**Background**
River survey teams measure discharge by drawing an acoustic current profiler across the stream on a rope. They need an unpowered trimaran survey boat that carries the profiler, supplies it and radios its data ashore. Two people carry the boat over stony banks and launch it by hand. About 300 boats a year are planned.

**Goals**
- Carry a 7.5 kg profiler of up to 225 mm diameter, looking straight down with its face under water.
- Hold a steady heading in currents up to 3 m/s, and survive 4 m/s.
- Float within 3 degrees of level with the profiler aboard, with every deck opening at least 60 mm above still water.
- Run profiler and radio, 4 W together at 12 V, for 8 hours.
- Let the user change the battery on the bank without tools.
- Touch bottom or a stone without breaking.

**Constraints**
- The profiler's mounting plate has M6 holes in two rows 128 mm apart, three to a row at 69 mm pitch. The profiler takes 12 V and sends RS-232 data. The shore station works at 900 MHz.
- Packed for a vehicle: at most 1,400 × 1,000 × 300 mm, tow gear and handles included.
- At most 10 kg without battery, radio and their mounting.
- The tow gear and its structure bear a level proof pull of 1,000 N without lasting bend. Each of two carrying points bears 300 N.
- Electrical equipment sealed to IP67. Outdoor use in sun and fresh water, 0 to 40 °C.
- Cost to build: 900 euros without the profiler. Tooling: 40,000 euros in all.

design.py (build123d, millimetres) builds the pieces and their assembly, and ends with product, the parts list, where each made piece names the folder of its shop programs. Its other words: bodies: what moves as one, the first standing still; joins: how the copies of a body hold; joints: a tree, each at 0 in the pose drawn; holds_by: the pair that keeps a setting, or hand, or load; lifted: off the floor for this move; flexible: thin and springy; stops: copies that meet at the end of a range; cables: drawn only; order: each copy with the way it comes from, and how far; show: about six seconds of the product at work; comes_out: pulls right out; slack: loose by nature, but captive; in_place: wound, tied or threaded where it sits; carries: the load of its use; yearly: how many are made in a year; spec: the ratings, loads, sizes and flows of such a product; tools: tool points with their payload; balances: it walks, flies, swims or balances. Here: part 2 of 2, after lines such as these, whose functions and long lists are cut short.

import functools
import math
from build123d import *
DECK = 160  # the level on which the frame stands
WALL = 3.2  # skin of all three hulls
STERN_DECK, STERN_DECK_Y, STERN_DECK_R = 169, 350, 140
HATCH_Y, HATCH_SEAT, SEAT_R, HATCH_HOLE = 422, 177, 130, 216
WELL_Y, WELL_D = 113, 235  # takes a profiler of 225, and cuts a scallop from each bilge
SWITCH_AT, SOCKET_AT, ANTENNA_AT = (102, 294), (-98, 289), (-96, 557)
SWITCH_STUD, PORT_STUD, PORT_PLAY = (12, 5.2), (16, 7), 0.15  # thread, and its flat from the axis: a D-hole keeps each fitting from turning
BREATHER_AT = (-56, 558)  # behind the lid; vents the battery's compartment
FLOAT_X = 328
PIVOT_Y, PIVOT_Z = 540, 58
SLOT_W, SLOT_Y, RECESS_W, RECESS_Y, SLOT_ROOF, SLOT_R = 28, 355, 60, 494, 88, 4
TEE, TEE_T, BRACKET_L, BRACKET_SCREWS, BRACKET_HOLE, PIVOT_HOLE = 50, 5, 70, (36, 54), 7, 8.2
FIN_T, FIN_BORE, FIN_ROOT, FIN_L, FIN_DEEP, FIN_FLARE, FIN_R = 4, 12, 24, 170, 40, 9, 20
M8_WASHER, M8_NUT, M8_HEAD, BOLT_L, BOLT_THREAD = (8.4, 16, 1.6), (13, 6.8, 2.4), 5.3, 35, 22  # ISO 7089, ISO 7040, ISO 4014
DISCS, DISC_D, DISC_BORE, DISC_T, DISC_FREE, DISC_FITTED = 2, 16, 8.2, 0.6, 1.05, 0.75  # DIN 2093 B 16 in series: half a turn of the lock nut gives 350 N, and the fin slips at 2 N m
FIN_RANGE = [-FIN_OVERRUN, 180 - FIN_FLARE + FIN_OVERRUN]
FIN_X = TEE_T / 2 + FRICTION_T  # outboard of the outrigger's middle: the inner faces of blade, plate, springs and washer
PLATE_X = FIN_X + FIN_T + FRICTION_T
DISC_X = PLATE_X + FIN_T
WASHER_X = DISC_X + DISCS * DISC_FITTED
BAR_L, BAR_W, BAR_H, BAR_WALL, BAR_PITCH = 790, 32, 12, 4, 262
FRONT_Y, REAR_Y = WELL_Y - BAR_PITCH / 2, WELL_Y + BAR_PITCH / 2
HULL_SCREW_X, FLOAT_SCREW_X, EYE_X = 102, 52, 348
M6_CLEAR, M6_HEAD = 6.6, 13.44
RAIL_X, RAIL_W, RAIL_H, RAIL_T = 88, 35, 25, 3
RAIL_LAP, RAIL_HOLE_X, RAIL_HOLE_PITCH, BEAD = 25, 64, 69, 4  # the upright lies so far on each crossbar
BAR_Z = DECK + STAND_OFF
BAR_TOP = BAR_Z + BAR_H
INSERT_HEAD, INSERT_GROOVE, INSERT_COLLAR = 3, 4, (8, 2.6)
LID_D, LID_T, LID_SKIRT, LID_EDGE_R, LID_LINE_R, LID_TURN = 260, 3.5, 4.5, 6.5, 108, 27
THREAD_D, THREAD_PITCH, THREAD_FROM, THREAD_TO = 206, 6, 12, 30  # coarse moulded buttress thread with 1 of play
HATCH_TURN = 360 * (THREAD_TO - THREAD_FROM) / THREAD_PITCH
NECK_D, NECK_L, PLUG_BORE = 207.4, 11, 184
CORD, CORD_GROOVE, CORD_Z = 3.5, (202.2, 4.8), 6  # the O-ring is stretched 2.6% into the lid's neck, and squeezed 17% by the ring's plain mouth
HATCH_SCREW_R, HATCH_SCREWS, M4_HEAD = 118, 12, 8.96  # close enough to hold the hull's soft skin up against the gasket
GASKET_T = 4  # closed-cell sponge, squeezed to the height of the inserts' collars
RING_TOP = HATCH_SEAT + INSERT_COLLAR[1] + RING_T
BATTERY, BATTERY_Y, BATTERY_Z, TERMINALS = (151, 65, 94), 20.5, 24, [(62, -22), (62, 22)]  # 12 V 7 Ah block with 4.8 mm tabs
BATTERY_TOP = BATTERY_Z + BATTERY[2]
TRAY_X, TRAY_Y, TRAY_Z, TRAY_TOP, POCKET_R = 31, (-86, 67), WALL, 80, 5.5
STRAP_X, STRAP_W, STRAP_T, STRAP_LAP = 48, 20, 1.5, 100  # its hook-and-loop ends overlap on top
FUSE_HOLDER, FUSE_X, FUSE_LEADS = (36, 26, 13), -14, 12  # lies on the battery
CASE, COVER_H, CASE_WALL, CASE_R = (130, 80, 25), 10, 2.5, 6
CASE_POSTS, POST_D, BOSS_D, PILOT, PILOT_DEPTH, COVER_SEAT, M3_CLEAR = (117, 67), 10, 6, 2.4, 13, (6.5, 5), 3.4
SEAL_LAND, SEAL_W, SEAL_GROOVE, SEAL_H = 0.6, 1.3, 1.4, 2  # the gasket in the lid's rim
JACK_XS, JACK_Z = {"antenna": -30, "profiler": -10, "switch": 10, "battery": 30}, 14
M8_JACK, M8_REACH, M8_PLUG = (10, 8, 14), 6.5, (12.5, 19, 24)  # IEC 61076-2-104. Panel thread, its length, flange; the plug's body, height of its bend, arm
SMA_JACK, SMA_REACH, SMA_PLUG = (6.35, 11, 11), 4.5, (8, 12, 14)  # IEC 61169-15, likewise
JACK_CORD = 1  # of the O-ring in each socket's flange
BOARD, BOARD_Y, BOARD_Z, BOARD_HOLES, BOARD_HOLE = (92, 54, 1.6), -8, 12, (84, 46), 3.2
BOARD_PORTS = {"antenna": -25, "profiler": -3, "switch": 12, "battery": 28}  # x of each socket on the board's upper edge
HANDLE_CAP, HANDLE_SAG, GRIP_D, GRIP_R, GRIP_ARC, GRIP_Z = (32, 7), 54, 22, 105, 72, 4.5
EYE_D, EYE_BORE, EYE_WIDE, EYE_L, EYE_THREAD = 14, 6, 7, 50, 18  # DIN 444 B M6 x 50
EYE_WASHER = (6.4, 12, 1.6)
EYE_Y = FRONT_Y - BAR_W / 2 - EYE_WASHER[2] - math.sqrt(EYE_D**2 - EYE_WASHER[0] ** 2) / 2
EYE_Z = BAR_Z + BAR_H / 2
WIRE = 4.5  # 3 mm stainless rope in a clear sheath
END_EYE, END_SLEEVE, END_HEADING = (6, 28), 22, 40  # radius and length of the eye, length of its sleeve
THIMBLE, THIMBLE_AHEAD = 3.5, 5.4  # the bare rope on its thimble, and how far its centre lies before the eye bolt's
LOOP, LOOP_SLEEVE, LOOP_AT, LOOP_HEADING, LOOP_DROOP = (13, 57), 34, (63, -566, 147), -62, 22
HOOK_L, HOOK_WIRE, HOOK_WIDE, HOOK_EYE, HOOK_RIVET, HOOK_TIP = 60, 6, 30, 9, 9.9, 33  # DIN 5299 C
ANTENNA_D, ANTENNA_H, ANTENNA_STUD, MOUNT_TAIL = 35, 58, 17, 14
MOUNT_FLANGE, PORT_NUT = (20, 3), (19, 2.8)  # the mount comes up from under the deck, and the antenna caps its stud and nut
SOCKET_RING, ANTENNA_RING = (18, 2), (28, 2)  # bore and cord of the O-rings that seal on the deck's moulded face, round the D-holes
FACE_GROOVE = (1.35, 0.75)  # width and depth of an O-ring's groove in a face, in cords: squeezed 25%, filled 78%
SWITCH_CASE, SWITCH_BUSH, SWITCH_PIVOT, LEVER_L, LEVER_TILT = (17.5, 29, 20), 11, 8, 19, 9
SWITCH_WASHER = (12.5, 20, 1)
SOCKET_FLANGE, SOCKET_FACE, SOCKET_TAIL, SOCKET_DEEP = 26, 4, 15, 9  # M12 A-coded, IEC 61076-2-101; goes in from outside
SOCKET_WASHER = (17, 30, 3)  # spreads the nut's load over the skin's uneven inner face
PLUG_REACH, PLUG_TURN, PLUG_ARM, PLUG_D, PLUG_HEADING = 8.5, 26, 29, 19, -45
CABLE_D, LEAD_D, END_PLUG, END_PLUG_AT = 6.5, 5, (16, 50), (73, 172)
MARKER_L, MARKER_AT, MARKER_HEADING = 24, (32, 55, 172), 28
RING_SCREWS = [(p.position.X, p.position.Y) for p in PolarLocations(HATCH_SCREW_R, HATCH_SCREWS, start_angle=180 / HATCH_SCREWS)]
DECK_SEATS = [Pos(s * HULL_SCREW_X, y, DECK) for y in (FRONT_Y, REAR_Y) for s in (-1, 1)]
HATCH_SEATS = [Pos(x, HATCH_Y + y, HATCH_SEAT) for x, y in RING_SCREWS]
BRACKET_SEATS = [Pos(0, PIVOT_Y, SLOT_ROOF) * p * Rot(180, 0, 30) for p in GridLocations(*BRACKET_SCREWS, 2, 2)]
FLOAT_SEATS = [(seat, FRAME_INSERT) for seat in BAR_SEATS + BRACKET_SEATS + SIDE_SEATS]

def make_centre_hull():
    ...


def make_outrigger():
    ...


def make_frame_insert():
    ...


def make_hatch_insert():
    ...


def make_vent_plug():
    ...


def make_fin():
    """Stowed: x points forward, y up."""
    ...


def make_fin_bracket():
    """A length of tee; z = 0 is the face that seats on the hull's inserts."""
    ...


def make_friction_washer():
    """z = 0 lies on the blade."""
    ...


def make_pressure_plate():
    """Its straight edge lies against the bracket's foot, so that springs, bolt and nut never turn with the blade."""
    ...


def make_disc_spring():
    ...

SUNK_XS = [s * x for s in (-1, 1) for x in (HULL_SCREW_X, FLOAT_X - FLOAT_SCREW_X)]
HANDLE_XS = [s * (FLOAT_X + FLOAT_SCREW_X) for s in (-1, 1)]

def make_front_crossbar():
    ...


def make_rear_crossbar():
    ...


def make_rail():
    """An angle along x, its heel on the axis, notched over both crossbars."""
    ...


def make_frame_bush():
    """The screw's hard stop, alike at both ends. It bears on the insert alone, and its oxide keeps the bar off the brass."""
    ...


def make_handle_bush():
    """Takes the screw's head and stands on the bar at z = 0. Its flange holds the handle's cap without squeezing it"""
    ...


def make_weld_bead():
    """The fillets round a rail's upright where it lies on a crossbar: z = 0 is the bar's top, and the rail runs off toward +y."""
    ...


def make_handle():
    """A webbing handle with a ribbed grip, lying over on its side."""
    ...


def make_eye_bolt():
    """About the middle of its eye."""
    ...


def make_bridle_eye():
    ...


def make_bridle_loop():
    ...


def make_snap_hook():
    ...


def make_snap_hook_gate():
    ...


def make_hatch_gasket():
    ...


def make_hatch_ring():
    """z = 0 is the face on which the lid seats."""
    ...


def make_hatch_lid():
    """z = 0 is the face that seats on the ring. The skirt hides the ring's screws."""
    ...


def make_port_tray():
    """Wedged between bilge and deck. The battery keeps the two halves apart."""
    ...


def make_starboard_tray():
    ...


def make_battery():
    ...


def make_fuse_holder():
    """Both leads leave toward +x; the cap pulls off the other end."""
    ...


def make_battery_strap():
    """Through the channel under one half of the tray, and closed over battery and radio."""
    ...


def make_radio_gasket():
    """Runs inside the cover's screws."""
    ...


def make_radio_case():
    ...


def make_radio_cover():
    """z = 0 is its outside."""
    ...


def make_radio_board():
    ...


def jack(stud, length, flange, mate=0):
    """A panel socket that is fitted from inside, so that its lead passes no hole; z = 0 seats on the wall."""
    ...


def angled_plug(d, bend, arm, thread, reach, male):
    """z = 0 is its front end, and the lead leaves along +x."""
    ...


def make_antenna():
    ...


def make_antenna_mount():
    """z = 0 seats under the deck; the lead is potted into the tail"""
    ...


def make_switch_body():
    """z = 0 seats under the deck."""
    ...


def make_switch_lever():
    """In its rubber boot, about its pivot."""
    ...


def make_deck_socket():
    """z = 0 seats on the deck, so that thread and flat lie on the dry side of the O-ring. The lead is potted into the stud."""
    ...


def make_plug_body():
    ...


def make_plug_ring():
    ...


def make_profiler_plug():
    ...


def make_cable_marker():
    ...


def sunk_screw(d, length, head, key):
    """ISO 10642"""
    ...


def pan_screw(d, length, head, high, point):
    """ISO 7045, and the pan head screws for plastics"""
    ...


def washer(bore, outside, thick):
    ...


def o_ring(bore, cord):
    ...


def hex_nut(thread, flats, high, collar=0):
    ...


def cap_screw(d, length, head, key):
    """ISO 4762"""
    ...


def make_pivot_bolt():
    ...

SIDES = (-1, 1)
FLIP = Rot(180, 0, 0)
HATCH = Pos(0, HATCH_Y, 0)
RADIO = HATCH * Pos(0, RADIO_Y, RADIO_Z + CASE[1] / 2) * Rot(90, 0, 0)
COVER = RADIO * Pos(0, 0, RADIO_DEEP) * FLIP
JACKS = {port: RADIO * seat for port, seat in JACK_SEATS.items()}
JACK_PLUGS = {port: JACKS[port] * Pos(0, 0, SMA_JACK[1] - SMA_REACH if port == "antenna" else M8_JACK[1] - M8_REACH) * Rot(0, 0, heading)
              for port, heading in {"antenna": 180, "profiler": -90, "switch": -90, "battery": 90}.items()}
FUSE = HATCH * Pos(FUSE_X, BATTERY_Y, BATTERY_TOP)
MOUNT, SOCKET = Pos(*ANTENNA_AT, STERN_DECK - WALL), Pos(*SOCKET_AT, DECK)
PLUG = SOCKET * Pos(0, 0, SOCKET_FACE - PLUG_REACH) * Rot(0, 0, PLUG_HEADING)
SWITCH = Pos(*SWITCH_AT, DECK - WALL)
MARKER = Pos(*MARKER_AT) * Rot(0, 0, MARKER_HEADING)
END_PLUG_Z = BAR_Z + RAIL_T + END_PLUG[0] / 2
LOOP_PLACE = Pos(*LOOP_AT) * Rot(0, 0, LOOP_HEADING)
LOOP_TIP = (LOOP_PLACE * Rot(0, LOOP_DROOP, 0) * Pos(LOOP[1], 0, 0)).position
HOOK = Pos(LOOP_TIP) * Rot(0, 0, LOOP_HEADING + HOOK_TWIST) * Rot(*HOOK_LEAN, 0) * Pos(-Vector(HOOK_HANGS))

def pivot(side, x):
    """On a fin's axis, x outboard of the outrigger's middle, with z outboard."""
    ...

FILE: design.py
def upright(side, x):
    """The same for a piece of the fins' sheet, with its x forward and its y up."""
    return Location(Plane((side * (FLOAT_X + x + FIN_T / 2) + FIN_T / 2, PIVOT_Y, PIVOT_Z), x_dir=(0, -1, 0), z_dir=(-1, 0, 0)))


def bridle_eye(side):
    """The thimble hangs in the front of its eye bolt, and points at the bow."""
    return Pos(side * EYE_X, EYE_Y - THIMBLE_AHEAD, EYE_Z) * Rot(0, 0, 90 - side * (90 - END_HEADING)) * Pos(END_EYE[0] - END_EYE[1], 0, 0)


def in_groove(cord):
    """An O-ring's place in a face that seats at z = 0."""
    return Pos(0, 0, FACE_GROOVE[1] * cord / 2)


def point(place, *at):
    return list((place * Pos(*at)).position)


def way(place, *along):
    return list((place * Pos(*along)).position - place.position)


if __name__ == "__main__":
    outrigger, frame_insert, hatch_insert, vent = make_outrigger(), make_frame_insert(), make_hatch_insert(), make_vent_plug()
    fin, bracket, friction_washer, plate, disc, bolt = make_fin(), make_fin_bracket(), make_friction_washer(), make_pressure_plate(), make_disc_spring(), make_pivot_bolt()
    rail, bead, bush, handle, handle_bush = make_rail(), make_weld_bead(), make_frame_bush(), make_handle(), make_handle_bush()
    eye_bolt, eye, strap = make_eye_bolt(), make_bridle_eye(), make_battery_strap()
    frame_screw, handle_screw, ring_screw, bracket_screw = sunk_screw(6, 25, M6_HEAD, 4), sunk_screw(6, 30, M6_HEAD, 4), sunk_screw(4, 12, M4_HEAD, 2.5), cap_screw(6, 16, 10, 5)
    cover_screw, board_screw = pan_screw(2.9, 16, 5.5, 2.4, 2.3), pan_screw(2.9, 9.5, 5.5, 2.4, 2.3)
    pivot_washer, pivot_nut, eye_washer, eye_nut = washer(*M8_WASHER), hex_nut(8, *M8_NUT), washer(*EYE_WASHER), hex_nut(6, 10, 5.2, 1.8)
    port_nut, socket_nut, jack_ring = hex_nut(PORT_STUD[0], *PORT_NUT), hex_nut(M8_JACK[0], 12, 2.5), o_ring(M8_JACK[0], JACK_CORD)
    assembly = Compound(children=[
        Location() * make_centre_hull(),  # Centre hull-1
        *[Pos(s * FLOAT_X, 0, 0) * outrigger for s in SIDES],  # Outrigger
        *[seat * frame_insert for seat in DECK_SEATS],  # Frame insert
        *[Pos(s * FLOAT_X, 0, 0) * seat * frame_insert for s in SIDES for seat, insert in FLOAT_SEATS],  # Frame insert
        *[seat * hatch_insert for seat in HATCH_SEATS],  # Hatch insert
        *[Pos(s * FLOAT_X, WELL_Y, DECK) * vent for s in SIDES],  # Vent plug
        Pos(*BREATHER_AT, STERN_DECK) * vent,  # Vent plug-3
        *[Pos(s * FLOAT_X, PIVOT_Y, SLOT_ROOF) * bracket for s in SIDES],  # Fin bracket
        *[Pos(s * FLOAT_X, 0, -TEE_T) * seat * bracket_screw for s in SIDES for seat in BRACKET_SEATS],  # Bracket screw
        *[upright(s, FIN_X) * fin for s in SIDES],  # Fin
        *[place * friction_washer for s in SIDES for place in (pivot(s, FIN_X), pivot(s, FIN_X + FIN_T) * FLIP)],  # Friction washer
        *[upright(s, PLATE_X) * plate for s in SIDES],  # Pressure plate
        *[pivot(s, DISC_X + k * DISC_FITTED) * (Pos(0, 0, DISC_FITTED) * FLIP if k % 2 else Location()) * disc for s in SIDES for k in range(DISCS)],  # Disc spring
        *[pivot(s, x) * pivot_washer for s in SIDES for x in (-TEE_T / 2 - M8_WASHER[2], WASHER_X)],  # Pivot washer
        *[pivot(s, WASHER_X + M8_WASHER[2]) * bolt for s in SIDES],  # Pivot bolt
        *[pivot(s, -TEE_T / 2 - M8_WASHER[2]) * FLIP * pivot_nut for s in SIDES],  # Pivot nut
        Pos(0, FRONT_Y, EYE_Z) * make_front_crossbar(),  # Front crossbar-1
        Pos(0, REAR_Y, EYE_Z) * make_rear_crossbar(),  # Rear crossbar-1
        *[Pos(s * RAIL_X, WELL_Y, BAR_Z) * Rot(0, 0, s * 90) * rail for s in SIDES],  # Rail
        *[Pos(s * (RAIL_X - RAIL_T / 2), y, BAR_TOP) * Rot(0, 0, turn) * bead for s in SIDES for y, turn in ((FRONT_Y, 0), (REAR_Y, 180))],  # Weld bead
        *[Pos(x, y, DECK) * bush for x in SUNK_XS + HANDLE_XS for y in (FRONT_Y, REAR_Y)],  # Frame bush
        *[Pos(x, y, BAR_TOP) * frame_screw for x in SUNK_XS for y in (FRONT_Y, REAR_Y)],  # Frame screw
        *[Pos(x, WELL_Y, BAR_TOP) * handle for x in HANDLE_XS],  # Carry handle
        *[Pos(x, y, BAR_TOP) * handle_bush for x in HANDLE_XS for y in (FRONT_Y, REAR_Y)],  # Handle bush
        *[Pos(x, y, BAR_TOP + HANDLE_CAP[1]) * handle_screw for x in HANDLE_XS for y in (FRONT_Y, REAR_Y)],  # Handle screw
        *[Pos(s * EYE_X, EYE_Y, EYE_Z) * Rot(90, 0, 0) * eye_bolt for s in SIDES],  # Eye bolt
        *[Pos(s * EYE_X, FRONT_Y + end * BAR_W / 2, EYE_Z) * Rot(-end * 90, 0, 0) * eye_washer for end in SIDES for s in SIDES],  # Eye washer
        *[Pos(s * EYE_X, FRONT_Y + BAR_W / 2 + EYE_WASHER[2], EYE_Z) * Rot(-90, 0, 0) * eye_nut for s in SIDES],  # Eye nut
        *[bridle_eye(s) * eye for s in SIDES],  # Bridle eye
        LOOP_PLACE * make_bridle_loop(),  # Bridle loop-1
        HOOK * make_snap_hook(),  # Snap hook-1
        HOOK * make_snap_hook_gate(),  # Snap hook gate-1
        HATCH * Pos(0, 0, HATCH_SEAT + (INSERT_COLLAR[1] - GASKET_T) / 2) * make_hatch_gasket(),  # Hatch gasket-1
        HATCH * Pos(0, 0, RING_TOP) * make_hatch_ring(),  # Hatch ring-1
        *[HATCH * Pos(x, y, RING_TOP) * ring_screw for x, y in RING_SCREWS],  # Ring screw
        HATCH * Pos(0, 0, RING_TOP - CORD_Z) * o_ring(CORD_GROOVE[0], CORD),  # Hatch O-ring-1
        HATCH * Pos(0, 0, RING_TOP) * Rot(0, 0, LID_TURN) * make_hatch_lid(),  # Hatch lid-1
        HATCH * make_port_tray(),  # Port tray-1
        HATCH * make_starboard_tray(),  # Starboard tray-1
        HATCH * Pos(0, BATTERY_Y, BATTERY_Z) * make_battery(),  # Battery-1
        *[HATCH * Pos(s * STRAP_X, 0, 0) * strap for s in SIDES],  # Battery strap
        FUSE * make_fuse_holder(),  # Fuse holder-1
        RADIO * make_radio_case(),  # Radio case-1
        RADIO * Pos(0, BOARD_Y, BOARD_Z) * make_radio_board(),  # Radio board-1
        *[RADIO * Pos(0, BOARD_Y, BOARD_Z + BOARD[2]) * p * board_screw for p in GridLocations(*BOARD_HOLES, 2, 2)],  # Board screw
        COVER * make_radio_cover(),  # Radio cover-1
        COVER * Pos(0, 0, COVER_H - SEAL_GROOVE) * make_radio_gasket(),  # Radio gasket-1
        *[COVER * Pos(0, 0, COVER_SEAT[1]) * p * FLIP * cover_screw for p in GridLocations(*CASE_POSTS, 2, 2)],  # Cover screw
        JACKS["antenna"] * jack(*SMA_JACK),  # Antenna socket-1
        JACKS["profiler"] * jack(*M8_JACK, 8),  # Data socket-1
        JACKS["switch"] * jack(*M8_JACK, 8),  # Switch socket-1
        JACKS["battery"] * jack(*M8_JACK, 8),  # Battery socket-1
        JACKS["antenna"] * FLIP * in_groove(JACK_CORD) * o_ring(SMA_JACK[0], JACK_CORD),  # Antenna socket O-ring-1
        *[JACKS[port] * FLIP * in_groove(JACK_CORD) * jack_ring for port in ("profiler", "switch", "battery")],  # Radio socket O-ring
        JACKS["antenna"] * Pos(0, 0, CASE_WALL) * hex_nut(SMA_JACK[0], 8, 2),  # Antenna socket nut-1
        *[JACKS[port] * Pos(0, 0, CASE_WALL) * socket_nut for port in ("profiler", "switch", "battery")],  # Socket nut
        JACK_PLUGS["antenna"] * angled_plug(*SMA_PLUG, SMA_JACK[0], SMA_REACH, False),  # Antenna plug-1
        JACK_PLUGS["profiler"] * angled_plug(*M8_PLUG, 8, M8_REACH, True),  # Data plug-1
        JACK_PLUGS["switch"] * angled_plug(*M8_PLUG, 8, M8_REACH, True),  # Switch plug-1
        JACK_PLUGS["battery"] * angled_plug(*M8_PLUG, 8, M8_REACH, True),  # Battery plug-1
        MOUNT * make_antenna_mount(),  # Antenna mount-1
        MOUNT * Pos(0, 0, WALL) * make_antenna(),  # Antenna-1
        MOUNT * Pos(0, 0, WALL) * in_groove(ANTENNA_RING[1]) * o_ring(*ANTENNA_RING),  # Antenna O-ring-1
        SOCKET * make_deck_socket(),  # Deck socket-1
        SOCKET * in_groove(SOCKET_RING[1]) * o_ring(*SOCKET_RING),  # Socket O-ring-1
        SOCKET * FLIP * Pos(0, 0, WALL) * washer(*SOCKET_WASHER),  # Socket washer-1
        *[place * port_nut for place in (MOUNT * Pos(0, 0, WALL), SOCKET * FLIP * Pos(0, 0, WALL + SOCKET_WASHER[2]))],  # Panel nut
        SWITCH * make_switch_body(),  # Power switch-1
        SWITCH * Pos(0, 0, SWITCH_PIVOT) * Rot(-LEVER_TILT, 0, 0) * make_switch_lever(),  # Power switch lever-1
        Pos(*SWITCH_AT, DECK) * washer(*SWITCH_WASHER),  # Switch washer-1
        Pos(*SWITCH_AT, DECK + SWITCH_WASHER[2]) * hex_nut(SWITCH_STUD[0], 15, 4, 2.5),  # Switch nut-1
        PLUG * make_plug_body(),  # Deck plug-1
        PLUG * make_plug_ring(),  # Deck plug ring-1
        MARKER * make_cable_marker(),  # Cable marker-1
        Pos(*END_PLUG_AT, END_PLUG_Z) * Rot(-90, 0, 0) * make_profiler_plug(),  # Profiler plug-1
    ])


ORANGE, ALLOY, BLACK_ALLOY = "#d4560f plastic", "#b4b6b2 anodised aluminium", "#1c1c1c anodised aluminium"
HOOK_NAME = "snap hook DIN 5299 C 60 x 6 with screw lock, stainless steel 316, 120 kg"
SWITCH_NAME = "sealed toggle switch M12 with flat, on-off, SPST, 10 A, rubber boot, IP67"
HATCH_NAME = "screw-in deck plate 8 inch, white, cut-out 216, IP67"
BOX_NAME = "stock enclosure 130 x 80 x 35, IP67"
PLUG_NAME = "circular cable plug M12 A, 4 pins, angled, 250 V, 4 A, IP67"
DOWN, UP, FORWARD, AFT = [0, 0, -1], [0, 0, 1], [0, -1, 0], [0, 1, 0]


def thread(male, d, pitch, start, end):
    return {"male": male, "d": d, "pitch": pitch, "from": [0, 0, start], "to": [0, 0, end]}


def copies(name, *numbers):
    return [f"{name}-{n}" for n in numbers]


def by_hatch(at, drop):
    """From under the deck down, across to the hatch and up through it."""
    return [[0, 0, -drop], [-at[0], HATCH_Y - at[1], 0], [0, 0, 140]]


def m8_socket(kind):
    return {"bought": f"circular connector M8 {kind}, panel, rear mount, 3 A, IP67, wired to a JST XH housing", "material": "brass, nickel plated", "finish": "nickel", "grams": 6,
            "threads": [thread(True, M8_JACK[0], 0.75, 0, M8_JACK[1]), thread(False, 8, 1, M8_JACK[1], M8_JACK[1] - M8_REACH - 0.5)]}


def m8_plug(kind):
    return {"bought": f"circular cable plug M8 {kind}, angled, 3 A, IP67", "material": "pa66", "finish": "black plastic", "grams": 8, "threads": [thread(True, 8, 1, 0, M8_REACH)]}


def float_inserts(n):
    first = len(DECK_SEATS) + (n - 1) * len(FLOAT_SEATS) + 1
    return copies("Frame insert", *range(first, first + len(FLOAT_SEATS)))


def outrigger_steps(n):
    """The fin is built on the bench, each piece dropped over the bolt as that stands on its head, and its friction is set before it goes in."""
    stack = (f"Pivot washer-{2 * n}", *copies("Disc spring", 2 * n, 2 * n - 1), f"Pressure plate-{n}", f"Friction washer-{2 * n}", f"Fin-{n}", f"Friction washer-{2 * n - 1}",
             f"Fin bracket-{n}", f"Pivot washer-{2 * n - 1}", f"Pivot nut-{n}")
    return [
        {"put": [f"Outrigger-{n}", *float_inserts(n)]},
        {"put": [f"Vent plug-{n}"], "from": UP, "travel": 15},
        {"group": f"fin {n}", "steps": [{"put": [f"Pivot bolt-{n}"]}, *[{"put": [name], "from": [-SIDES[n - 1], 0, 0], "travel": 60} for name in stack]]},
        {"put": [f"@fin {n}"], "from": DOWN, "travel": 70},
        {"put": copies("Bracket screw", *range(4 * n - 3, 4 * n + 1)), "from": DOWN, "travel": 85},
    ]


def tray_steps(n, name):
    """On the bench the strap is laid in the channel and closed round its half, so that it rides in with it."""
    return [
        {"group": f"tray {n}", "steps": [{"put": [name]}, {"put": [f"Battery strap-{n}"], "in_place": "wound"}]},
        {"put": [f"@tray {n}"], "path": [[-SIDES[n - 1] * (2 * TRAY_X - 1), -sum(TRAY_Y) / 2, 0], [0, 0, 190]]},
    ]


def lead(d, finish, *through):
    return {"d": d, "finish": finish, "through": [["boat", list(p), list(along)] for p, along in through]}


def from_board(port):
    """Inside the radio, from the board to the tail of a socket."""
    return lead(2, "grey plastic", (point(RADIO, BOARD_PORTS[port], BOARD_Y + BOARD[1] / 2 - 8, BOARD_Z + BOARD[2] + 3), UP), (point(JACKS[port], 0, 0, -7), UP))


def from_plug(port):
    d, bend, arm = SMA_PLUG if port == "antenna" else M8_PLUG
    return point(JACK_PLUGS[port], arm - 1, 0, bend), way(JACK_PLUGS[port], 1, 0, 0)


def fuse_lead(side):
    return point(FUSE, FUSE_HOLDER[0] / 2, side * FUSE_LEADS / 2, FUSE_HOLDER[2] / 2), (1, 0, 0)


HULL_INSERTS = copies("Frame insert", *range(1, len(DECK_SEATS) + 1)) + copies("Hatch insert", *range(1, HATCH_SCREWS + 1))
RADIO_SOCKETS = list(zip(("Antenna socket", "Data socket", "Switch socket", "Battery socket"), ("Antenna socket O-ring-1", *copies("Radio socket O-ring", 1, 2, 3))))
PLUS, MINUS = [((x, HATCH_Y + BATTERY_Y + y, BATTERY_TOP + 7), DOWN) for x, y in TERMINALS]
BATTERY_FORK, SWITCH_FORK = ((JACK_XS["battery"], 406, 136), AFT), ((84, SWITCH_AT[1], 112), (1, 0, 0))  # where the two-core leads leave their sheaths


def bridle_leg(side, *between):
    eye = bridle_eye(side)
    return {"d": WIRE, "finish": "#dcdcd8 plastic", "through": [
        ["port eye" if side > 0 else "bridle", point(eye, 2 - END_SLEEVE, 0, 0), way(eye, -1, 0, 0)],
        *[["bridle", list(p), list(along)] for p, along in between],
        ["bridle", point(LOOP_PLACE, 2 - LOOP_SLEEVE, -side * WIRE / 2, 0), way(LOOP_PLACE, 1, 0, 0)]]}


product = {
    "name": "Tethered trimaran hydrographic survey boat",
    "yearly": 300,
    "balances": True,  # it floats, 57 deep when empty and about 75 with the profiler; ashore it leans on one side
    "pieces": {
        "Centre hull": {"folder": "centre_hull", "material": "HDPE", "finish": ORANGE},
        "Outrigger": {"folder": "outrigger", "material": "HDPE", "finish": ORANGE},
        "Frame insert": {"folder": "frame_insert", "material": "brass C360", "finish": "brass"},
        "Hatch insert": {"folder": "hatch_insert", "material": "brass C360", "finish": "brass"},
        "Fin": {"folder": "fin", "material": "aluminium 6061-T6", "finish": ALLOY},
        "Fin bracket": {"folder": "fin_bracket", "material": "aluminium 6061-T6", "finish": ALLOY},
        "Pressure plate": {"folder": "pressure_plate", "material": "aluminium 6061-T6", "finish": ALLOY},
        "Friction washer": {"folder": "friction_washer", "material": "acetal (POM)", "finish": "black plastic"},
        "Frame bush": {"folder": "frame_bush", "material": "aluminium 6061-T6", "finish": BLACK_ALLOY},
        "Handle bush": {"folder": "handle_bush", "material": "aluminium 6061-T6", "finish": BLACK_ALLOY},
        # The crossbars bend most at the centre hull's screws, where the rails' welds soften them: 6063 is no substitute
        "Front crossbar": {"folder": "front_crossbar", "material": "aluminium 6061-T6", "finish": ALLOY},
        "Rear crossbar": {"folder": "rear_crossbar", "material": "aluminium 6061-T6", "finish": ALLOY},
        "Rail": {"folder": "rail", "material": "aluminium 6063-T6", "finish": ALLOY},
        # The gasket is closed-cell EPDM sponge and the tray polyethylene foam, both drawn as they are cut
        "Hatch gasket": {"folder": "hatch_gasket", "material": "foam", "finish": "black foam"},
        "Port tray": {"folder": "port_tray", "material": "foam", "finish": "dark grey foam"},
        "Starboard tray": {"folder": "starboard_tray", "material": "foam", "finish": "dark grey foam"},
        "Radio board": {"folder": "radio_board", "material": "FR4", "finish": "green"},
        "Vent plug": {"bought": "breather plug for a 12 mm hole, EPDM, with membrane", "material": "rubber EPDM", "finish": "black rubber", "grams": 3},
        "Weld bead": {"bought": "aluminium filler rod ER5356, laid as a 4 mm TIG fillet", "material": "aluminium 5356", "finish": "aluminium", "grams": 3},
        "Pivot bolt": {"bought": "hexagon bolt ISO 4014 M8 x 35, stainless A4-70", "material": "stainless steel 316", "finish": "stainless steel", "grams": 19,
                       "threads": [thread(True, 8, 1.25, BOLT_THREAD - BOLT_L, -BOLT_L)]},
        "Pivot washer": {"bought": "ISO7089 M8", "material": "stainless steel 316", "finish": "stainless steel"},
        "Pivot nut": {"bought": "ISO7040 M8", "material": "stainless steel 316", "finish": "stainless steel"},
        "Disc spring": {"bought": "disc spring DIN 2093 B, 16 x 8.2 x 0.6, 410 N, stainless", "material": "stainless spring steel 301", "finish": "stainless steel", "grams": 0.7, "flexible": True},
        # Frame, handle, bracket and ring screws have a nylon locking patch, and jointing compound under their heads and bushes
        # Frame and handle screws are tightened to 5 N m, and their 4.2 kN pass through metal only: bushes, the bar's top wall and the insert
        # Ring screws are all started first, then tightened crosswise to 0.3 N m above their patch's drag
        "Frame screw": {"bought": "ISO10642 M6x25", "material": "stainless steel 316", "finish": "stainless steel"},
        "Handle screw": {"bought": "ISO10642 M6x30", "material": "stainless steel 316", "finish": "stainless steel"},
        "Bracket screw": {"bought": "ISO4762 M6x16", "material": "stainless steel 316", "finish": "stainless steel"},
        "Ring screw": {"bought": "ISO10642 M4x12", "material": "stainless steel 316", "finish": "stainless steel"},
        "Cover screw": {"bought": "TAPPING 2.9x16", "material": "stainless steel 316", "finish": "stainless steel"},
        "Board screw": {"bought": "TAPPING 2.9x9.5", "material": "stainless steel 316", "finish": "stainless steel"},
        "Hatch ring": {"bought": f"flange ring of a {HATCH_NAME}, with {HATCH_SCREWS} countersunk holes to order", "material": "ASA", "finish": "white plastic", "grams": 160, "threads": [thread(False, THREAD_D, THREAD_PITCH, -THREAD_FROM, -THREAD_TO - 2)]},
        "Hatch lid": {"bought": f"lid of a {HATCH_NAME}", "material": "ASA", "finish": "white plastic", "grams": 290, "threads": [thread(True, THREAD_D, THREAD_PITCH, -NECK_L, -THREAD_TO)]},
        "Hatch O-ring": {"bought": "O-ring 197 x 3.5, silicone 40 Shore A, greased", "material": "silicone", "finish": "black rubber", "grams": 7},
        "Radio case": {"bought": f"base of a {BOX_NAME}, with four holes to order", "material": "PC", "finish": "grey plastic", "grams": 70},
        "Radio cover": {"bought": f"clear lid of a {BOX_NAME}", "material": "PC", "finish": "clear", "grams": 41},
        "Radio gasket": {"bought": f"closed-cell gasket of a {BOX_NAME}", "material": "foam", "finish": "black foam", "grams": 1},
        # No two sockets on the radio take the same plug
        "Battery socket": m8_socket("A, 3 poles"), "Data socket": m8_socket("A, 4 poles"), "Switch socket": m8_socket("B, 5 poles"),
        "Battery plug": m8_plug("A, 3 poles"), "Data plug": m8_plug("A, 4 poles"), "Switch plug": m8_plug("B, 5 poles"),
        "Socket nut": {"bought": "panel nut M10 x 0.75", "material": "brass, nickel plated", "finish": "nickel", "grams": 1, "threads": [thread(False, M8_JACK[0], 0.75, 0, 2.5)]},
        "Antenna socket": {"bought": "SMA bulkhead jack, rear mount, IP67, with U.FL pigtail", "material": "brass, gold plated", "finish": "gold", "grams": 4, "threads": [thread(True, SMA_JACK[0], 0.706, 0, SMA_JACK[1])]},
        "Radio socket O-ring": {"bought": "ORING 10x1", "material": "rubber EPDM", "finish": "black rubber"},
        "Antenna socket O-ring": {"bought": "O-ring 6.35 x 1, supplied with the SMA jack", "material": "silicone", "finish": "black rubber", "grams": 0.02},
        "Antenna socket nut": {"bought": "panel nut 1/4-36", "material": "brass, gold plated", "finish": "gold", "grams": 0.4, "threads": [thread(False, SMA_JACK[0], 0.706, 0, 2)]},
        "Antenna plug": {"bought": "SMA cable plug, angled, 50 ohm", "material": "brass, gold plated", "finish": "gold", "grams": 6, "threads": [thread(False, SMA_JACK[0], 0.706, 0, SMA_REACH)]},
        "Carry handle": {"bought": "kayak carry handle, ribbed grip on webbing, nylon end caps with 12.4 mm counterbored eyes, 262 mm centres", "material": "PA6", "finish": "black plastic", "grams": 60},
        "Eye bolt": {"bought": "eye bolt DIN 444 B M6 x 50, stainless A4-70", "material": "stainless steel 316", "finish": "stainless steel", "grams": 15, "threads": [thread(True, 6, 1, EYE_THREAD - EYE_L, -EYE_L)]},
        "Eye washer": {"bought": "ISO7089 M6", "material": "stainless steel 316", "finish": "stainless steel"},
        "Eye nut": {"bought": "ISO7040 M6", "material": "stainless steel 316", "finish": "stainless steel"},
        "Bridle eye": {"bought": "swaged eye with thimble on 3 mm stainless wire rope", "material": "stainless steel 316", "finish": "stainless steel", "grams": 10},
        "Bridle loop": {"bought": "swaged soft loop in 3 mm sheathed stainless wire rope", "material": "stainless steel 316", "finish": "#dcdcd8 plastic", "grams": 18},
        "Snap hook": {"bought": HOOK_NAME, "material": "stainless steel 316", "finish": "stainless steel", "grams": 21.8},
        "Snap hook gate": {"bought": HOOK_NAME, "material": "stainless steel 316", "finish": "stainless steel", "grams": 6.2},
        "Battery": {"bought": "sealed lead-acid battery 12 V 7 Ah, 151 x 65 x 94", "material": "ABS", "finish": "black plastic", "grams": 2050},
        "Fuse holder": {"bought": "inline blade fuse holder, splash-proof, with mini blade fuse 3 A 32 V", "material": "PVC", "finish": "black plastic", "grams": 12},
        "Battery strap": {"bought": "hook-and-loop webbing strap 20 x 600", "material": "fabric", "finish": "blue fabric", "grams": 10},
        "Antenna": {"bought": "stub antenna 900 MHz, 50 ohm, for an M16 mount, with a groove in its foot, IP67", "material": "ASA", "finish": "black plastic", "grams": 50,
                    "threads": [thread(False, PORT_STUD[0], 1.5, PORT_NUT[1] + 1, ANTENNA_STUD)]},
        "Antenna mount": {"bought": "coaxial bulkhead mount, M16 stud with flat, 50 ohm, with 0.3 m lead", "material": "brass, nickel plated", "finish": "nickel", "grams": 30,
                          "threads": [thread(True, PORT_STUD[0], 1.5, 0, ANTENNA_STUD)]},
        "Deck socket": {"bought": "bulkhead connector M12 A, 4 pins, front mount, M16 stud with flat, grooved 26 mm flange, potted lead, 4 A, IP67 mated or open",
                        "material": "brass, nickel plated", "finish": "black plastic", "grams": 26,
                        "threads": [thread(True, PORT_STUD[0], 1.5, 0, -SOCKET_TAIL), thread(False, 12, 1, SOCKET_FACE, SOCKET_FACE - SOCKET_DEEP)]},
        "Socket O-ring": {"bought": "ORING 18x2", "material": "rubber EPDM", "finish": "black rubber"},
        "Antenna O-ring": {"bought": "ORING 28x2", "material": "rubber EPDM", "finish": "black rubber"},
        "Socket washer": {"bought": "NYLON M16", "material": "PA6", "finish": "white plastic"},
        # Both panel nuts are tightened to 2 N m, with thread lock
        "Panel nut": {"bought": "thin panel nut M16x1.5, hexagon 19, 2.8 thick, brass", "material": "brass, nickel plated", "finish": "nickel", "grams": 3, "threads": [thread(False, PORT_STUD[0], 1.5, 0, PORT_NUT[1])]},
        "Switch washer": {"bought": "bonded sealing washer 12.5 x 20 x 1, stainless and EPDM", "material": "stainless steel 316", "finish": "stainless steel", "grams": 1},
        "Power switch": {"bought": SWITCH_NAME, "material": "thermoset plastic", "finish": "black plastic", "grams": 21, "threads": [thread(True, 12, 1, 0.5, SWITCH_BUSH)]},
        "Power switch lever": {"bought": SWITCH_NAME, "material": "brass", "finish": "black rubber", "grams": 5},
        "Switch nut": {"bought": "sealing nut M12 x 1 for a toggle switch boot", "material": "brass, nickel plated", "finish": "black rubber", "grams": 4, "threads": [thread(False, 12, 1, 0, 6.5)]},
        "Deck plug": {"bought": PLUG_NAME, "material": "pa66", "finish": "black plastic", "grams": 9},
        "Deck plug ring": {"bought": PLUG_NAME, "material": "brass, nickel plated", "finish": "black plastic", "grams": 13, "threads": [thread(True, 12, 1, 0, PLUG_REACH)]},
        "Cable marker": {"bought": "heat-shrink cable marker tag 6.5 x 24", "material": "PP", "finish": "white plastic", "grams": 0.3},
        "Profiler plug": {"bought": "wet-mating cable plug, 4 contacts, 5 A", "material": "rubber CR", "finish": "black rubber", "grams": 18},
    },
    "bodies": {"boat": ["Centre hull-1"], "starboard fin": ["Fin-1"], "port fin": ["Fin-2"], "lid": ["Hatch lid-1", "Hatch O-ring-1"], "lever": ["Power switch lever-1"],
               "bridle": ["Bridle eye-1", "Bridle loop-1"], "port eye": ["Bridle eye-2"], "hook": ["Snap hook-1"], "gate": ["Snap hook gate-1"]},
    "joins": [
        # The moulded-in inserts need no join: the hulls' skin fills their grooves and keys their hexagons
        *[[f"Vent plug-{n}", hull, "snap"] for n, hull in enumerate(("Outrigger-1", "Outrigger-2", "Centre hull-1"), 1)],
        *[[f"Rail-{n}", bar, "weld"] for n in (1, 2) for bar in ("Front crossbar-1", "Rear crossbar-1")],
        *[[f"Weld bead-{k + 1}", f"Rail-{k // 2 + 1}", "weld"] for k in range(4)],
        *[[f"Frame bush-{k + 1}", ("Front crossbar-1", "Rear crossbar-1")[k % 2], "glue"] for k in range(12)],  # epoxy seals the gap, and keeps them in when the frame is off
        *[[f"Battery strap-{n}", "Battery-1", "tie"] for n in (1, 2)],  # drawn tight and closed by their hook-and-loop ends
        ["Fuse holder-1", "Battery-1", "rests"],
        ["Profiler plug-1", "Rail-2", "rests"],
    ],
    "joints": [
        *[{"name": name, "type": "hinge", "on": "boat", "moves": name, "at": point(pivot(s, 0), 0, 0, 0), "axis": [1, 0, 0], "range": FIN_RANGE, "lifted": True,
           "holds_by": [f"Friction washer-{2 * n}", f"Fin-{n}"]} for n, s, name in ((1, -1, "starboard fin"), (2, 1, "port fin"))],
        {"name": "hatch", "type": "screw", "on": "boat", "moves": "lid", "at": [0, HATCH_Y, RING_TOP], "axis": UP, "pitch": THREAD_PITCH, "range": [0, HATCH_TURN], "comes_out": True},
        {"name": "power", "type": "hinge", "on": "boat", "moves": "lever", "at": point(SWITCH, 0, 0, SWITCH_PIVOT), "axis": [1, 0, 0], "range": [0, 2 * LEVER_TILT], "holds_by": ["Power switch-1", "Power switch lever-1"]},
        # Bridle and hook hang loose and swing every way; these hinges are their lift
        *[{"name": name, "type": "hinge", "on": "boat", "moves": name, "at": [s * EYE_X, EYE_Y, EYE_Z], "axis": [-1, 0, 0], "slack": True} for s, name in zip(SIDES, ("bridle", "port eye"))],
        {"name": "hook", "type": "hinge", "on": "bridle", "moves": "hook", "at": list(LOOP_TIP), "axis": way(LOOP_PLACE, 0, -1, 0), "slack": True},
        {"name": "gate", "type": "hinge", "on": "hook", "moves": "gate", "at": point(HOOK, (HOOK_EYE + HOOK_WIRE) / 2, 0, HOOK_RIVET), "axis": way(HOOK, 0, -1, 0), "range": [0, 30], "holds_by": ["Snap hook-1", "Snap hook gate-1"]},
    ],
    "stops": [{"joint": name, "at": at, "between": [f"Fin-{n}", f"Fin bracket-{n}"]} for n, name in ((1, "starboard fin"), (2, "port fin")) for at in FIN_RANGE],

    # Supply: battery 12 V 7 Ah -> blade fuse 3 A -> battery plug -> board J1 -> resettable fuse 1.5 A -> J2 -> switch plug -> power switch and back -> diode -> 12 V rail, 0.5 A at most.
    # 12 V rail -> J3 -> data plug -> deck socket -> profiler cable (profiler 3 W; two more cores carry its RS-232).
    # 12 V rail -> converter -> 3.3 V rail, 0.3 A at most: RS-232 transceiver, two lamps, 900 MHz module -> antenna plug -> coaxial lead -> antenna mount.
    # Each lead is made up on the bench with its fitting, and ends in a plug on top of the radio, under the lid. The battery keeps its lead and is charged through it.
    # Only the data plug goes on later, by its screw terminals, once the socket's lead is through the deck.
    # There is no drive, brake or stop button: the power switch cuts everything.
    "cables": [
        bridle_leg(-1, ((-155, -237, 158), (0.68, -0.73, -0.04)), ((-32, -392, 151), (0.56, -0.83, -0.03))),
        bridle_leg(1, ((145, -197, 161), (-0.74, -0.67, 0)), ((34, -367, 165), (-0.3, -0.95, -0.03)), ((24, -460, 160), (0.08, -1, -0.12))),
        {"d": CABLE_D, "finish": "black rubber", "through": [
            ["boat", point(PLUG, PLUG_ARM - 1, 0, PLUG_TURN), way(PLUG, 1, 0, 0)], ["boat", [-58, 232, 178], [0.1, -1, -0.1]], ["boat", [-67, 185, 171], [-0.25, -1, 0]], ["boat", [-73, 125, 171], [0.1, -1, 0]], ["boat", [-35, 64, 172], [0.85, -0.5, 0]],
            ["boat", point(MARKER, -MARKER_L / 2, 0, 0), way(MARKER, 1, 0, 0)], ["boat", point(MARKER, MARKER_L / 2, 0, 0), way(MARKER, 1, 0, 0)],
            ["boat", [END_PLUG_AT[0], 115, END_PLUG_Z], [0, 1, 0]], ["boat", [END_PLUG_AT[0], END_PLUG_AT[1] + 1, END_PLUG_Z], [0, 1, 0]]]},
        *[from_board(port) for port in BOARD_PORTS],
        lead(LEAD_D, "grey plastic", from_plug("battery"), BATTERY_FORK),
        lead(2, "black plastic", BATTERY_FORK, ((46, 450, 143), (0.6, 0.8, 0)), MINUS),
        lead(2, "red plastic", fuse_lead(1), ((30, 432, 131), (0.1, -1, 0.25)), (BATTERY_FORK[0], FORWARD)),
        lead(2, "red plastic", fuse_lead(-1), ((45, 426, 140), (1, -0.3, 0.3)), PLUS),
        lead(LEAD_D, "grey plastic", from_plug("switch"), ((34, 305, 120), (0.8, -0.55, -0.3)), SWITCH_FORK),
        *[lead(2, "red plastic", SWITCH_FORK, (point(SWITCH, 0, 5 * s, -SWITCH_CASE[2] - 8), UP)) for s in SIDES],
        lead(LEAD_D, "grey plastic", from_plug("profiler"), ((-20, 312, 112), (-0.35, -0.5, -0.8)), ((-62, 293, 88), (-1, -0.2, 0)), ((-97, 289, 122), (-0.1, 0, 1)), (point(SOCKET, 0, 0, -SOCKET_TAIL), UP)),
        lead(3, "black plastic", from_plug("antenna"), ((-90, 405, 122), (-0.2, 1, -0.1)), ((-87, 468, 120), (0.25, 1, 0)), ((-77, 500, 120), (0, 1, 0)), ((-90, 540, 125), (-0.4, 0.85, 0.35)),
             (point(MOUNT, 0, 0, -MOUNT_TAIL), UP)),
    ],
    "order": [
        {"put": ["Centre hull-1", *HULL_INSERTS]},  # each hull leaves its mould with the inserts in it
        # Switch and antenna mount, with their leads on, are drawn up into their D-holes, and nutted and capped from outside
        {"put": ["Power switch-1", "Power switch lever-1"], "path": by_hatch(SWITCH_AT, 35)},
        {"put": ["Antenna mount-1"], "path": by_hatch(ANTENNA_AT, 35)},
        {"put": ["Switch washer-1", "Panel nut-1", "Vent plug-3"], "from": UP, "travel": 35},
        {"put": ["Switch nut-1"], "from": UP, "travel": 35},
        {"group": "antenna", "steps": [{"put": ["Antenna-1"]}, {"put": ["Antenna O-ring-1"], "from": DOWN, "travel": 10}]},
        {"put": ["@antenna"], "from": UP, "travel": 35},
        # The socket goes in from outside, bare lead first. Washer and nut follow over the lead through the open hatch, and the data plug is wired on above it
        {"group": "socket", "steps": [{"put": ["Deck socket-1"]}, {"put": ["Socket O-ring-1"], "from": DOWN, "travel": 25}]},
        {"put": ["@socket"], "from": UP, "travel": 35},
        *[{"put": [name], "path": by_hatch(SOCKET_AT, 25)} for name in ("Socket washer-1", "Panel nut-2")],
        *[step for n, name in enumerate(("Starboard tray-1", "Port tray-1"), 1) for step in tray_steps(n, name)],
        {"put": ["Hatch gasket-1"], "from": UP, "travel": 20},
        {"put": ["Hatch ring-1"], "from": UP, "travel": 50},
        {"put": copies("Ring screw", *range(1, HATCH_SCREWS + 1)), "from": UP, "travel": 20},
        {"group": "radio", "steps": [
            {"put": ["Radio case-1"]},
            *[step for name, ring in RADIO_SOCKETS for step in (
                {"group": name, "steps": [{"put": [f"{name}-1"]}, {"put": [ring], "from": UP, "travel": 15}]}, {"put": [f"@{name}"], "path": [[0, 0, -15], [0, -30, 0]]})],
            {"put": ["Antenna socket nut-1", *copies("Socket nut", 1, 2, 3)], "from": UP, "travel": 15},
            {"put": ["Radio board-1"], "from": FORWARD, "travel": 30},
            {"put": copies("Board screw", 1, 2, 3, 4), "from": FORWARD, "travel": 35},
            {"group": "cover", "steps": [{"put": ["Radio cover-1"]}, {"put": ["Radio gasket-1"], "from": AFT, "travel": 5}]},
            {"put": ["@cover"], "from": FORWARD, "travel": 10},
            {"put": copies("Cover screw", 1, 2, 3, 4), "from": FORWARD, "travel": 25}]},
        # The straps are opened and their ends laid over the hatch's rim while radio and battery go in, then closed on top
        {"put": ["@radio"], "from": UP, "travel": 160},
        {"put": ["Battery-1"], "from": UP, "travel": 170},
        {"put": ["Antenna plug-1", "Data plug-1", "Switch plug-1", "Battery plug-1", "Fuse holder-1"], "from": UP, "travel": 75},
        {"group": "lid", "steps": [{"put": ["Hatch lid-1"]}, {"put": ["Hatch O-ring-1"], "from": DOWN, "travel": 25}]},
        {"put": ["@lid"], "from": UP, "travel": 30},
        {"group": "frame", "steps": [
            {"put": ["Front crossbar-1", "Rear crossbar-1"]},
            {"put": copies("Rail", 1, 2), "from": UP, "travel": 30},
            {"put": copies("Weld bead", 1, 2, 3, 4), "from": UP, "travel": 30},
            {"put": copies("Frame bush", *range(1, 13)), "from": DOWN, "travel": 15},
            {"put": copies("Eye washer", 1, 2), "from": FORWARD, "travel": 10},
            {"put": copies("Eye bolt", 1, 2), "from": FORWARD, "travel": 55},
            {"put": copies("Eye washer", 3, 4), "from": AFT, "travel": 20},
            {"put": copies("Eye nut", 1, 2), "from": AFT, "travel": 20}]},
        {"put": ["@frame"], "from": UP, "travel": 40},
        {"put": copies("Frame screw", 1, 2, 5, 6), "from": UP, "travel": 35},
        *[step for n in (1, 2) for step in ({"group": f"outrigger {n}", "steps": outrigger_steps(n)}, {"put": [f"@outrigger {n}"], "from": DOWN, "travel": 30})],
        {"put": copies("Frame screw", 3, 4, 7, 8), "from": UP, "travel": 35},
        {"put": copies("Carry handle", 1, 2), "from": UP, "travel": 30},
        {"put": copies("Handle bush", 1, 2, 3, 4), "from": UP, "travel": 15},
        {"put": copies("Handle screw", 1, 2, 3, 4), "from": UP, "travel": 40},
        {"put": copies("Bridle eye", 1, 2), "in_place": "threaded"},
        {"group": "tow", "steps": [{"put": ["Snap hook-1", "Snap hook gate-1"]}, {"put": ["Bridle loop-1"], "in_place": "threaded"}]},
        {"put": ["@tow"], "from": UP, "travel": 100},
        {"put": ["Deck plug-1", "Deck plug ring-1"], "from": UP, "travel": 30},
        {"put": ["Cable marker-1", "Profiler plug-1"], "from": UP, "travel": 30},
    ],
    "show": [
        {"move": {"hatch": HATCH_TURN}, "seconds": 1},
        {"move": {"hatch": 0, "power": 2 * LEVER_TILT}, "seconds": 1},
        {"move": {"starboard fin": 90, "port fin": 90, "gate": 30}, "seconds": 1},
        {"move": {"gate": 0, "bridle": 35, "port eye": 35, "hook": 50}, "seconds": 1.2},
        {"move": {"starboard fin": 160, "port fin": 160, "bridle": 20, "port eye": 20}, "seconds": 0.8},
        {"move": {"starboard fin": 90, "port fin": 90, "bridle": 35, "port eye": 35}, "seconds": 1},
    ],
    "tools": [{"on": "Rail-2", "at": [RAIL_HOLE_X, WELL_Y + RAIL_HOLE_PITCH / 2, BAR_Z + RAIL_T], "payload_kg": 7.5}],
    "carries": [{"on": ["Rail-1", "Rail-2"], "newtons": 75}],
    # The loads are the bridle's proof pull of 1000 N.
    "spec": {"size": [1200, 800, None], "grams": 10000, "volts": 12, "watts": 4, "run_hours": 8, "ip": 67, "use": "outdoor, wet",
             "loads": [{"on": f"Eye bolt-{n}", "newtons": 600, "way": [-s * 0.55, -0.83, 0]} for n, s in ((1, -1), (2, 1))]},
}
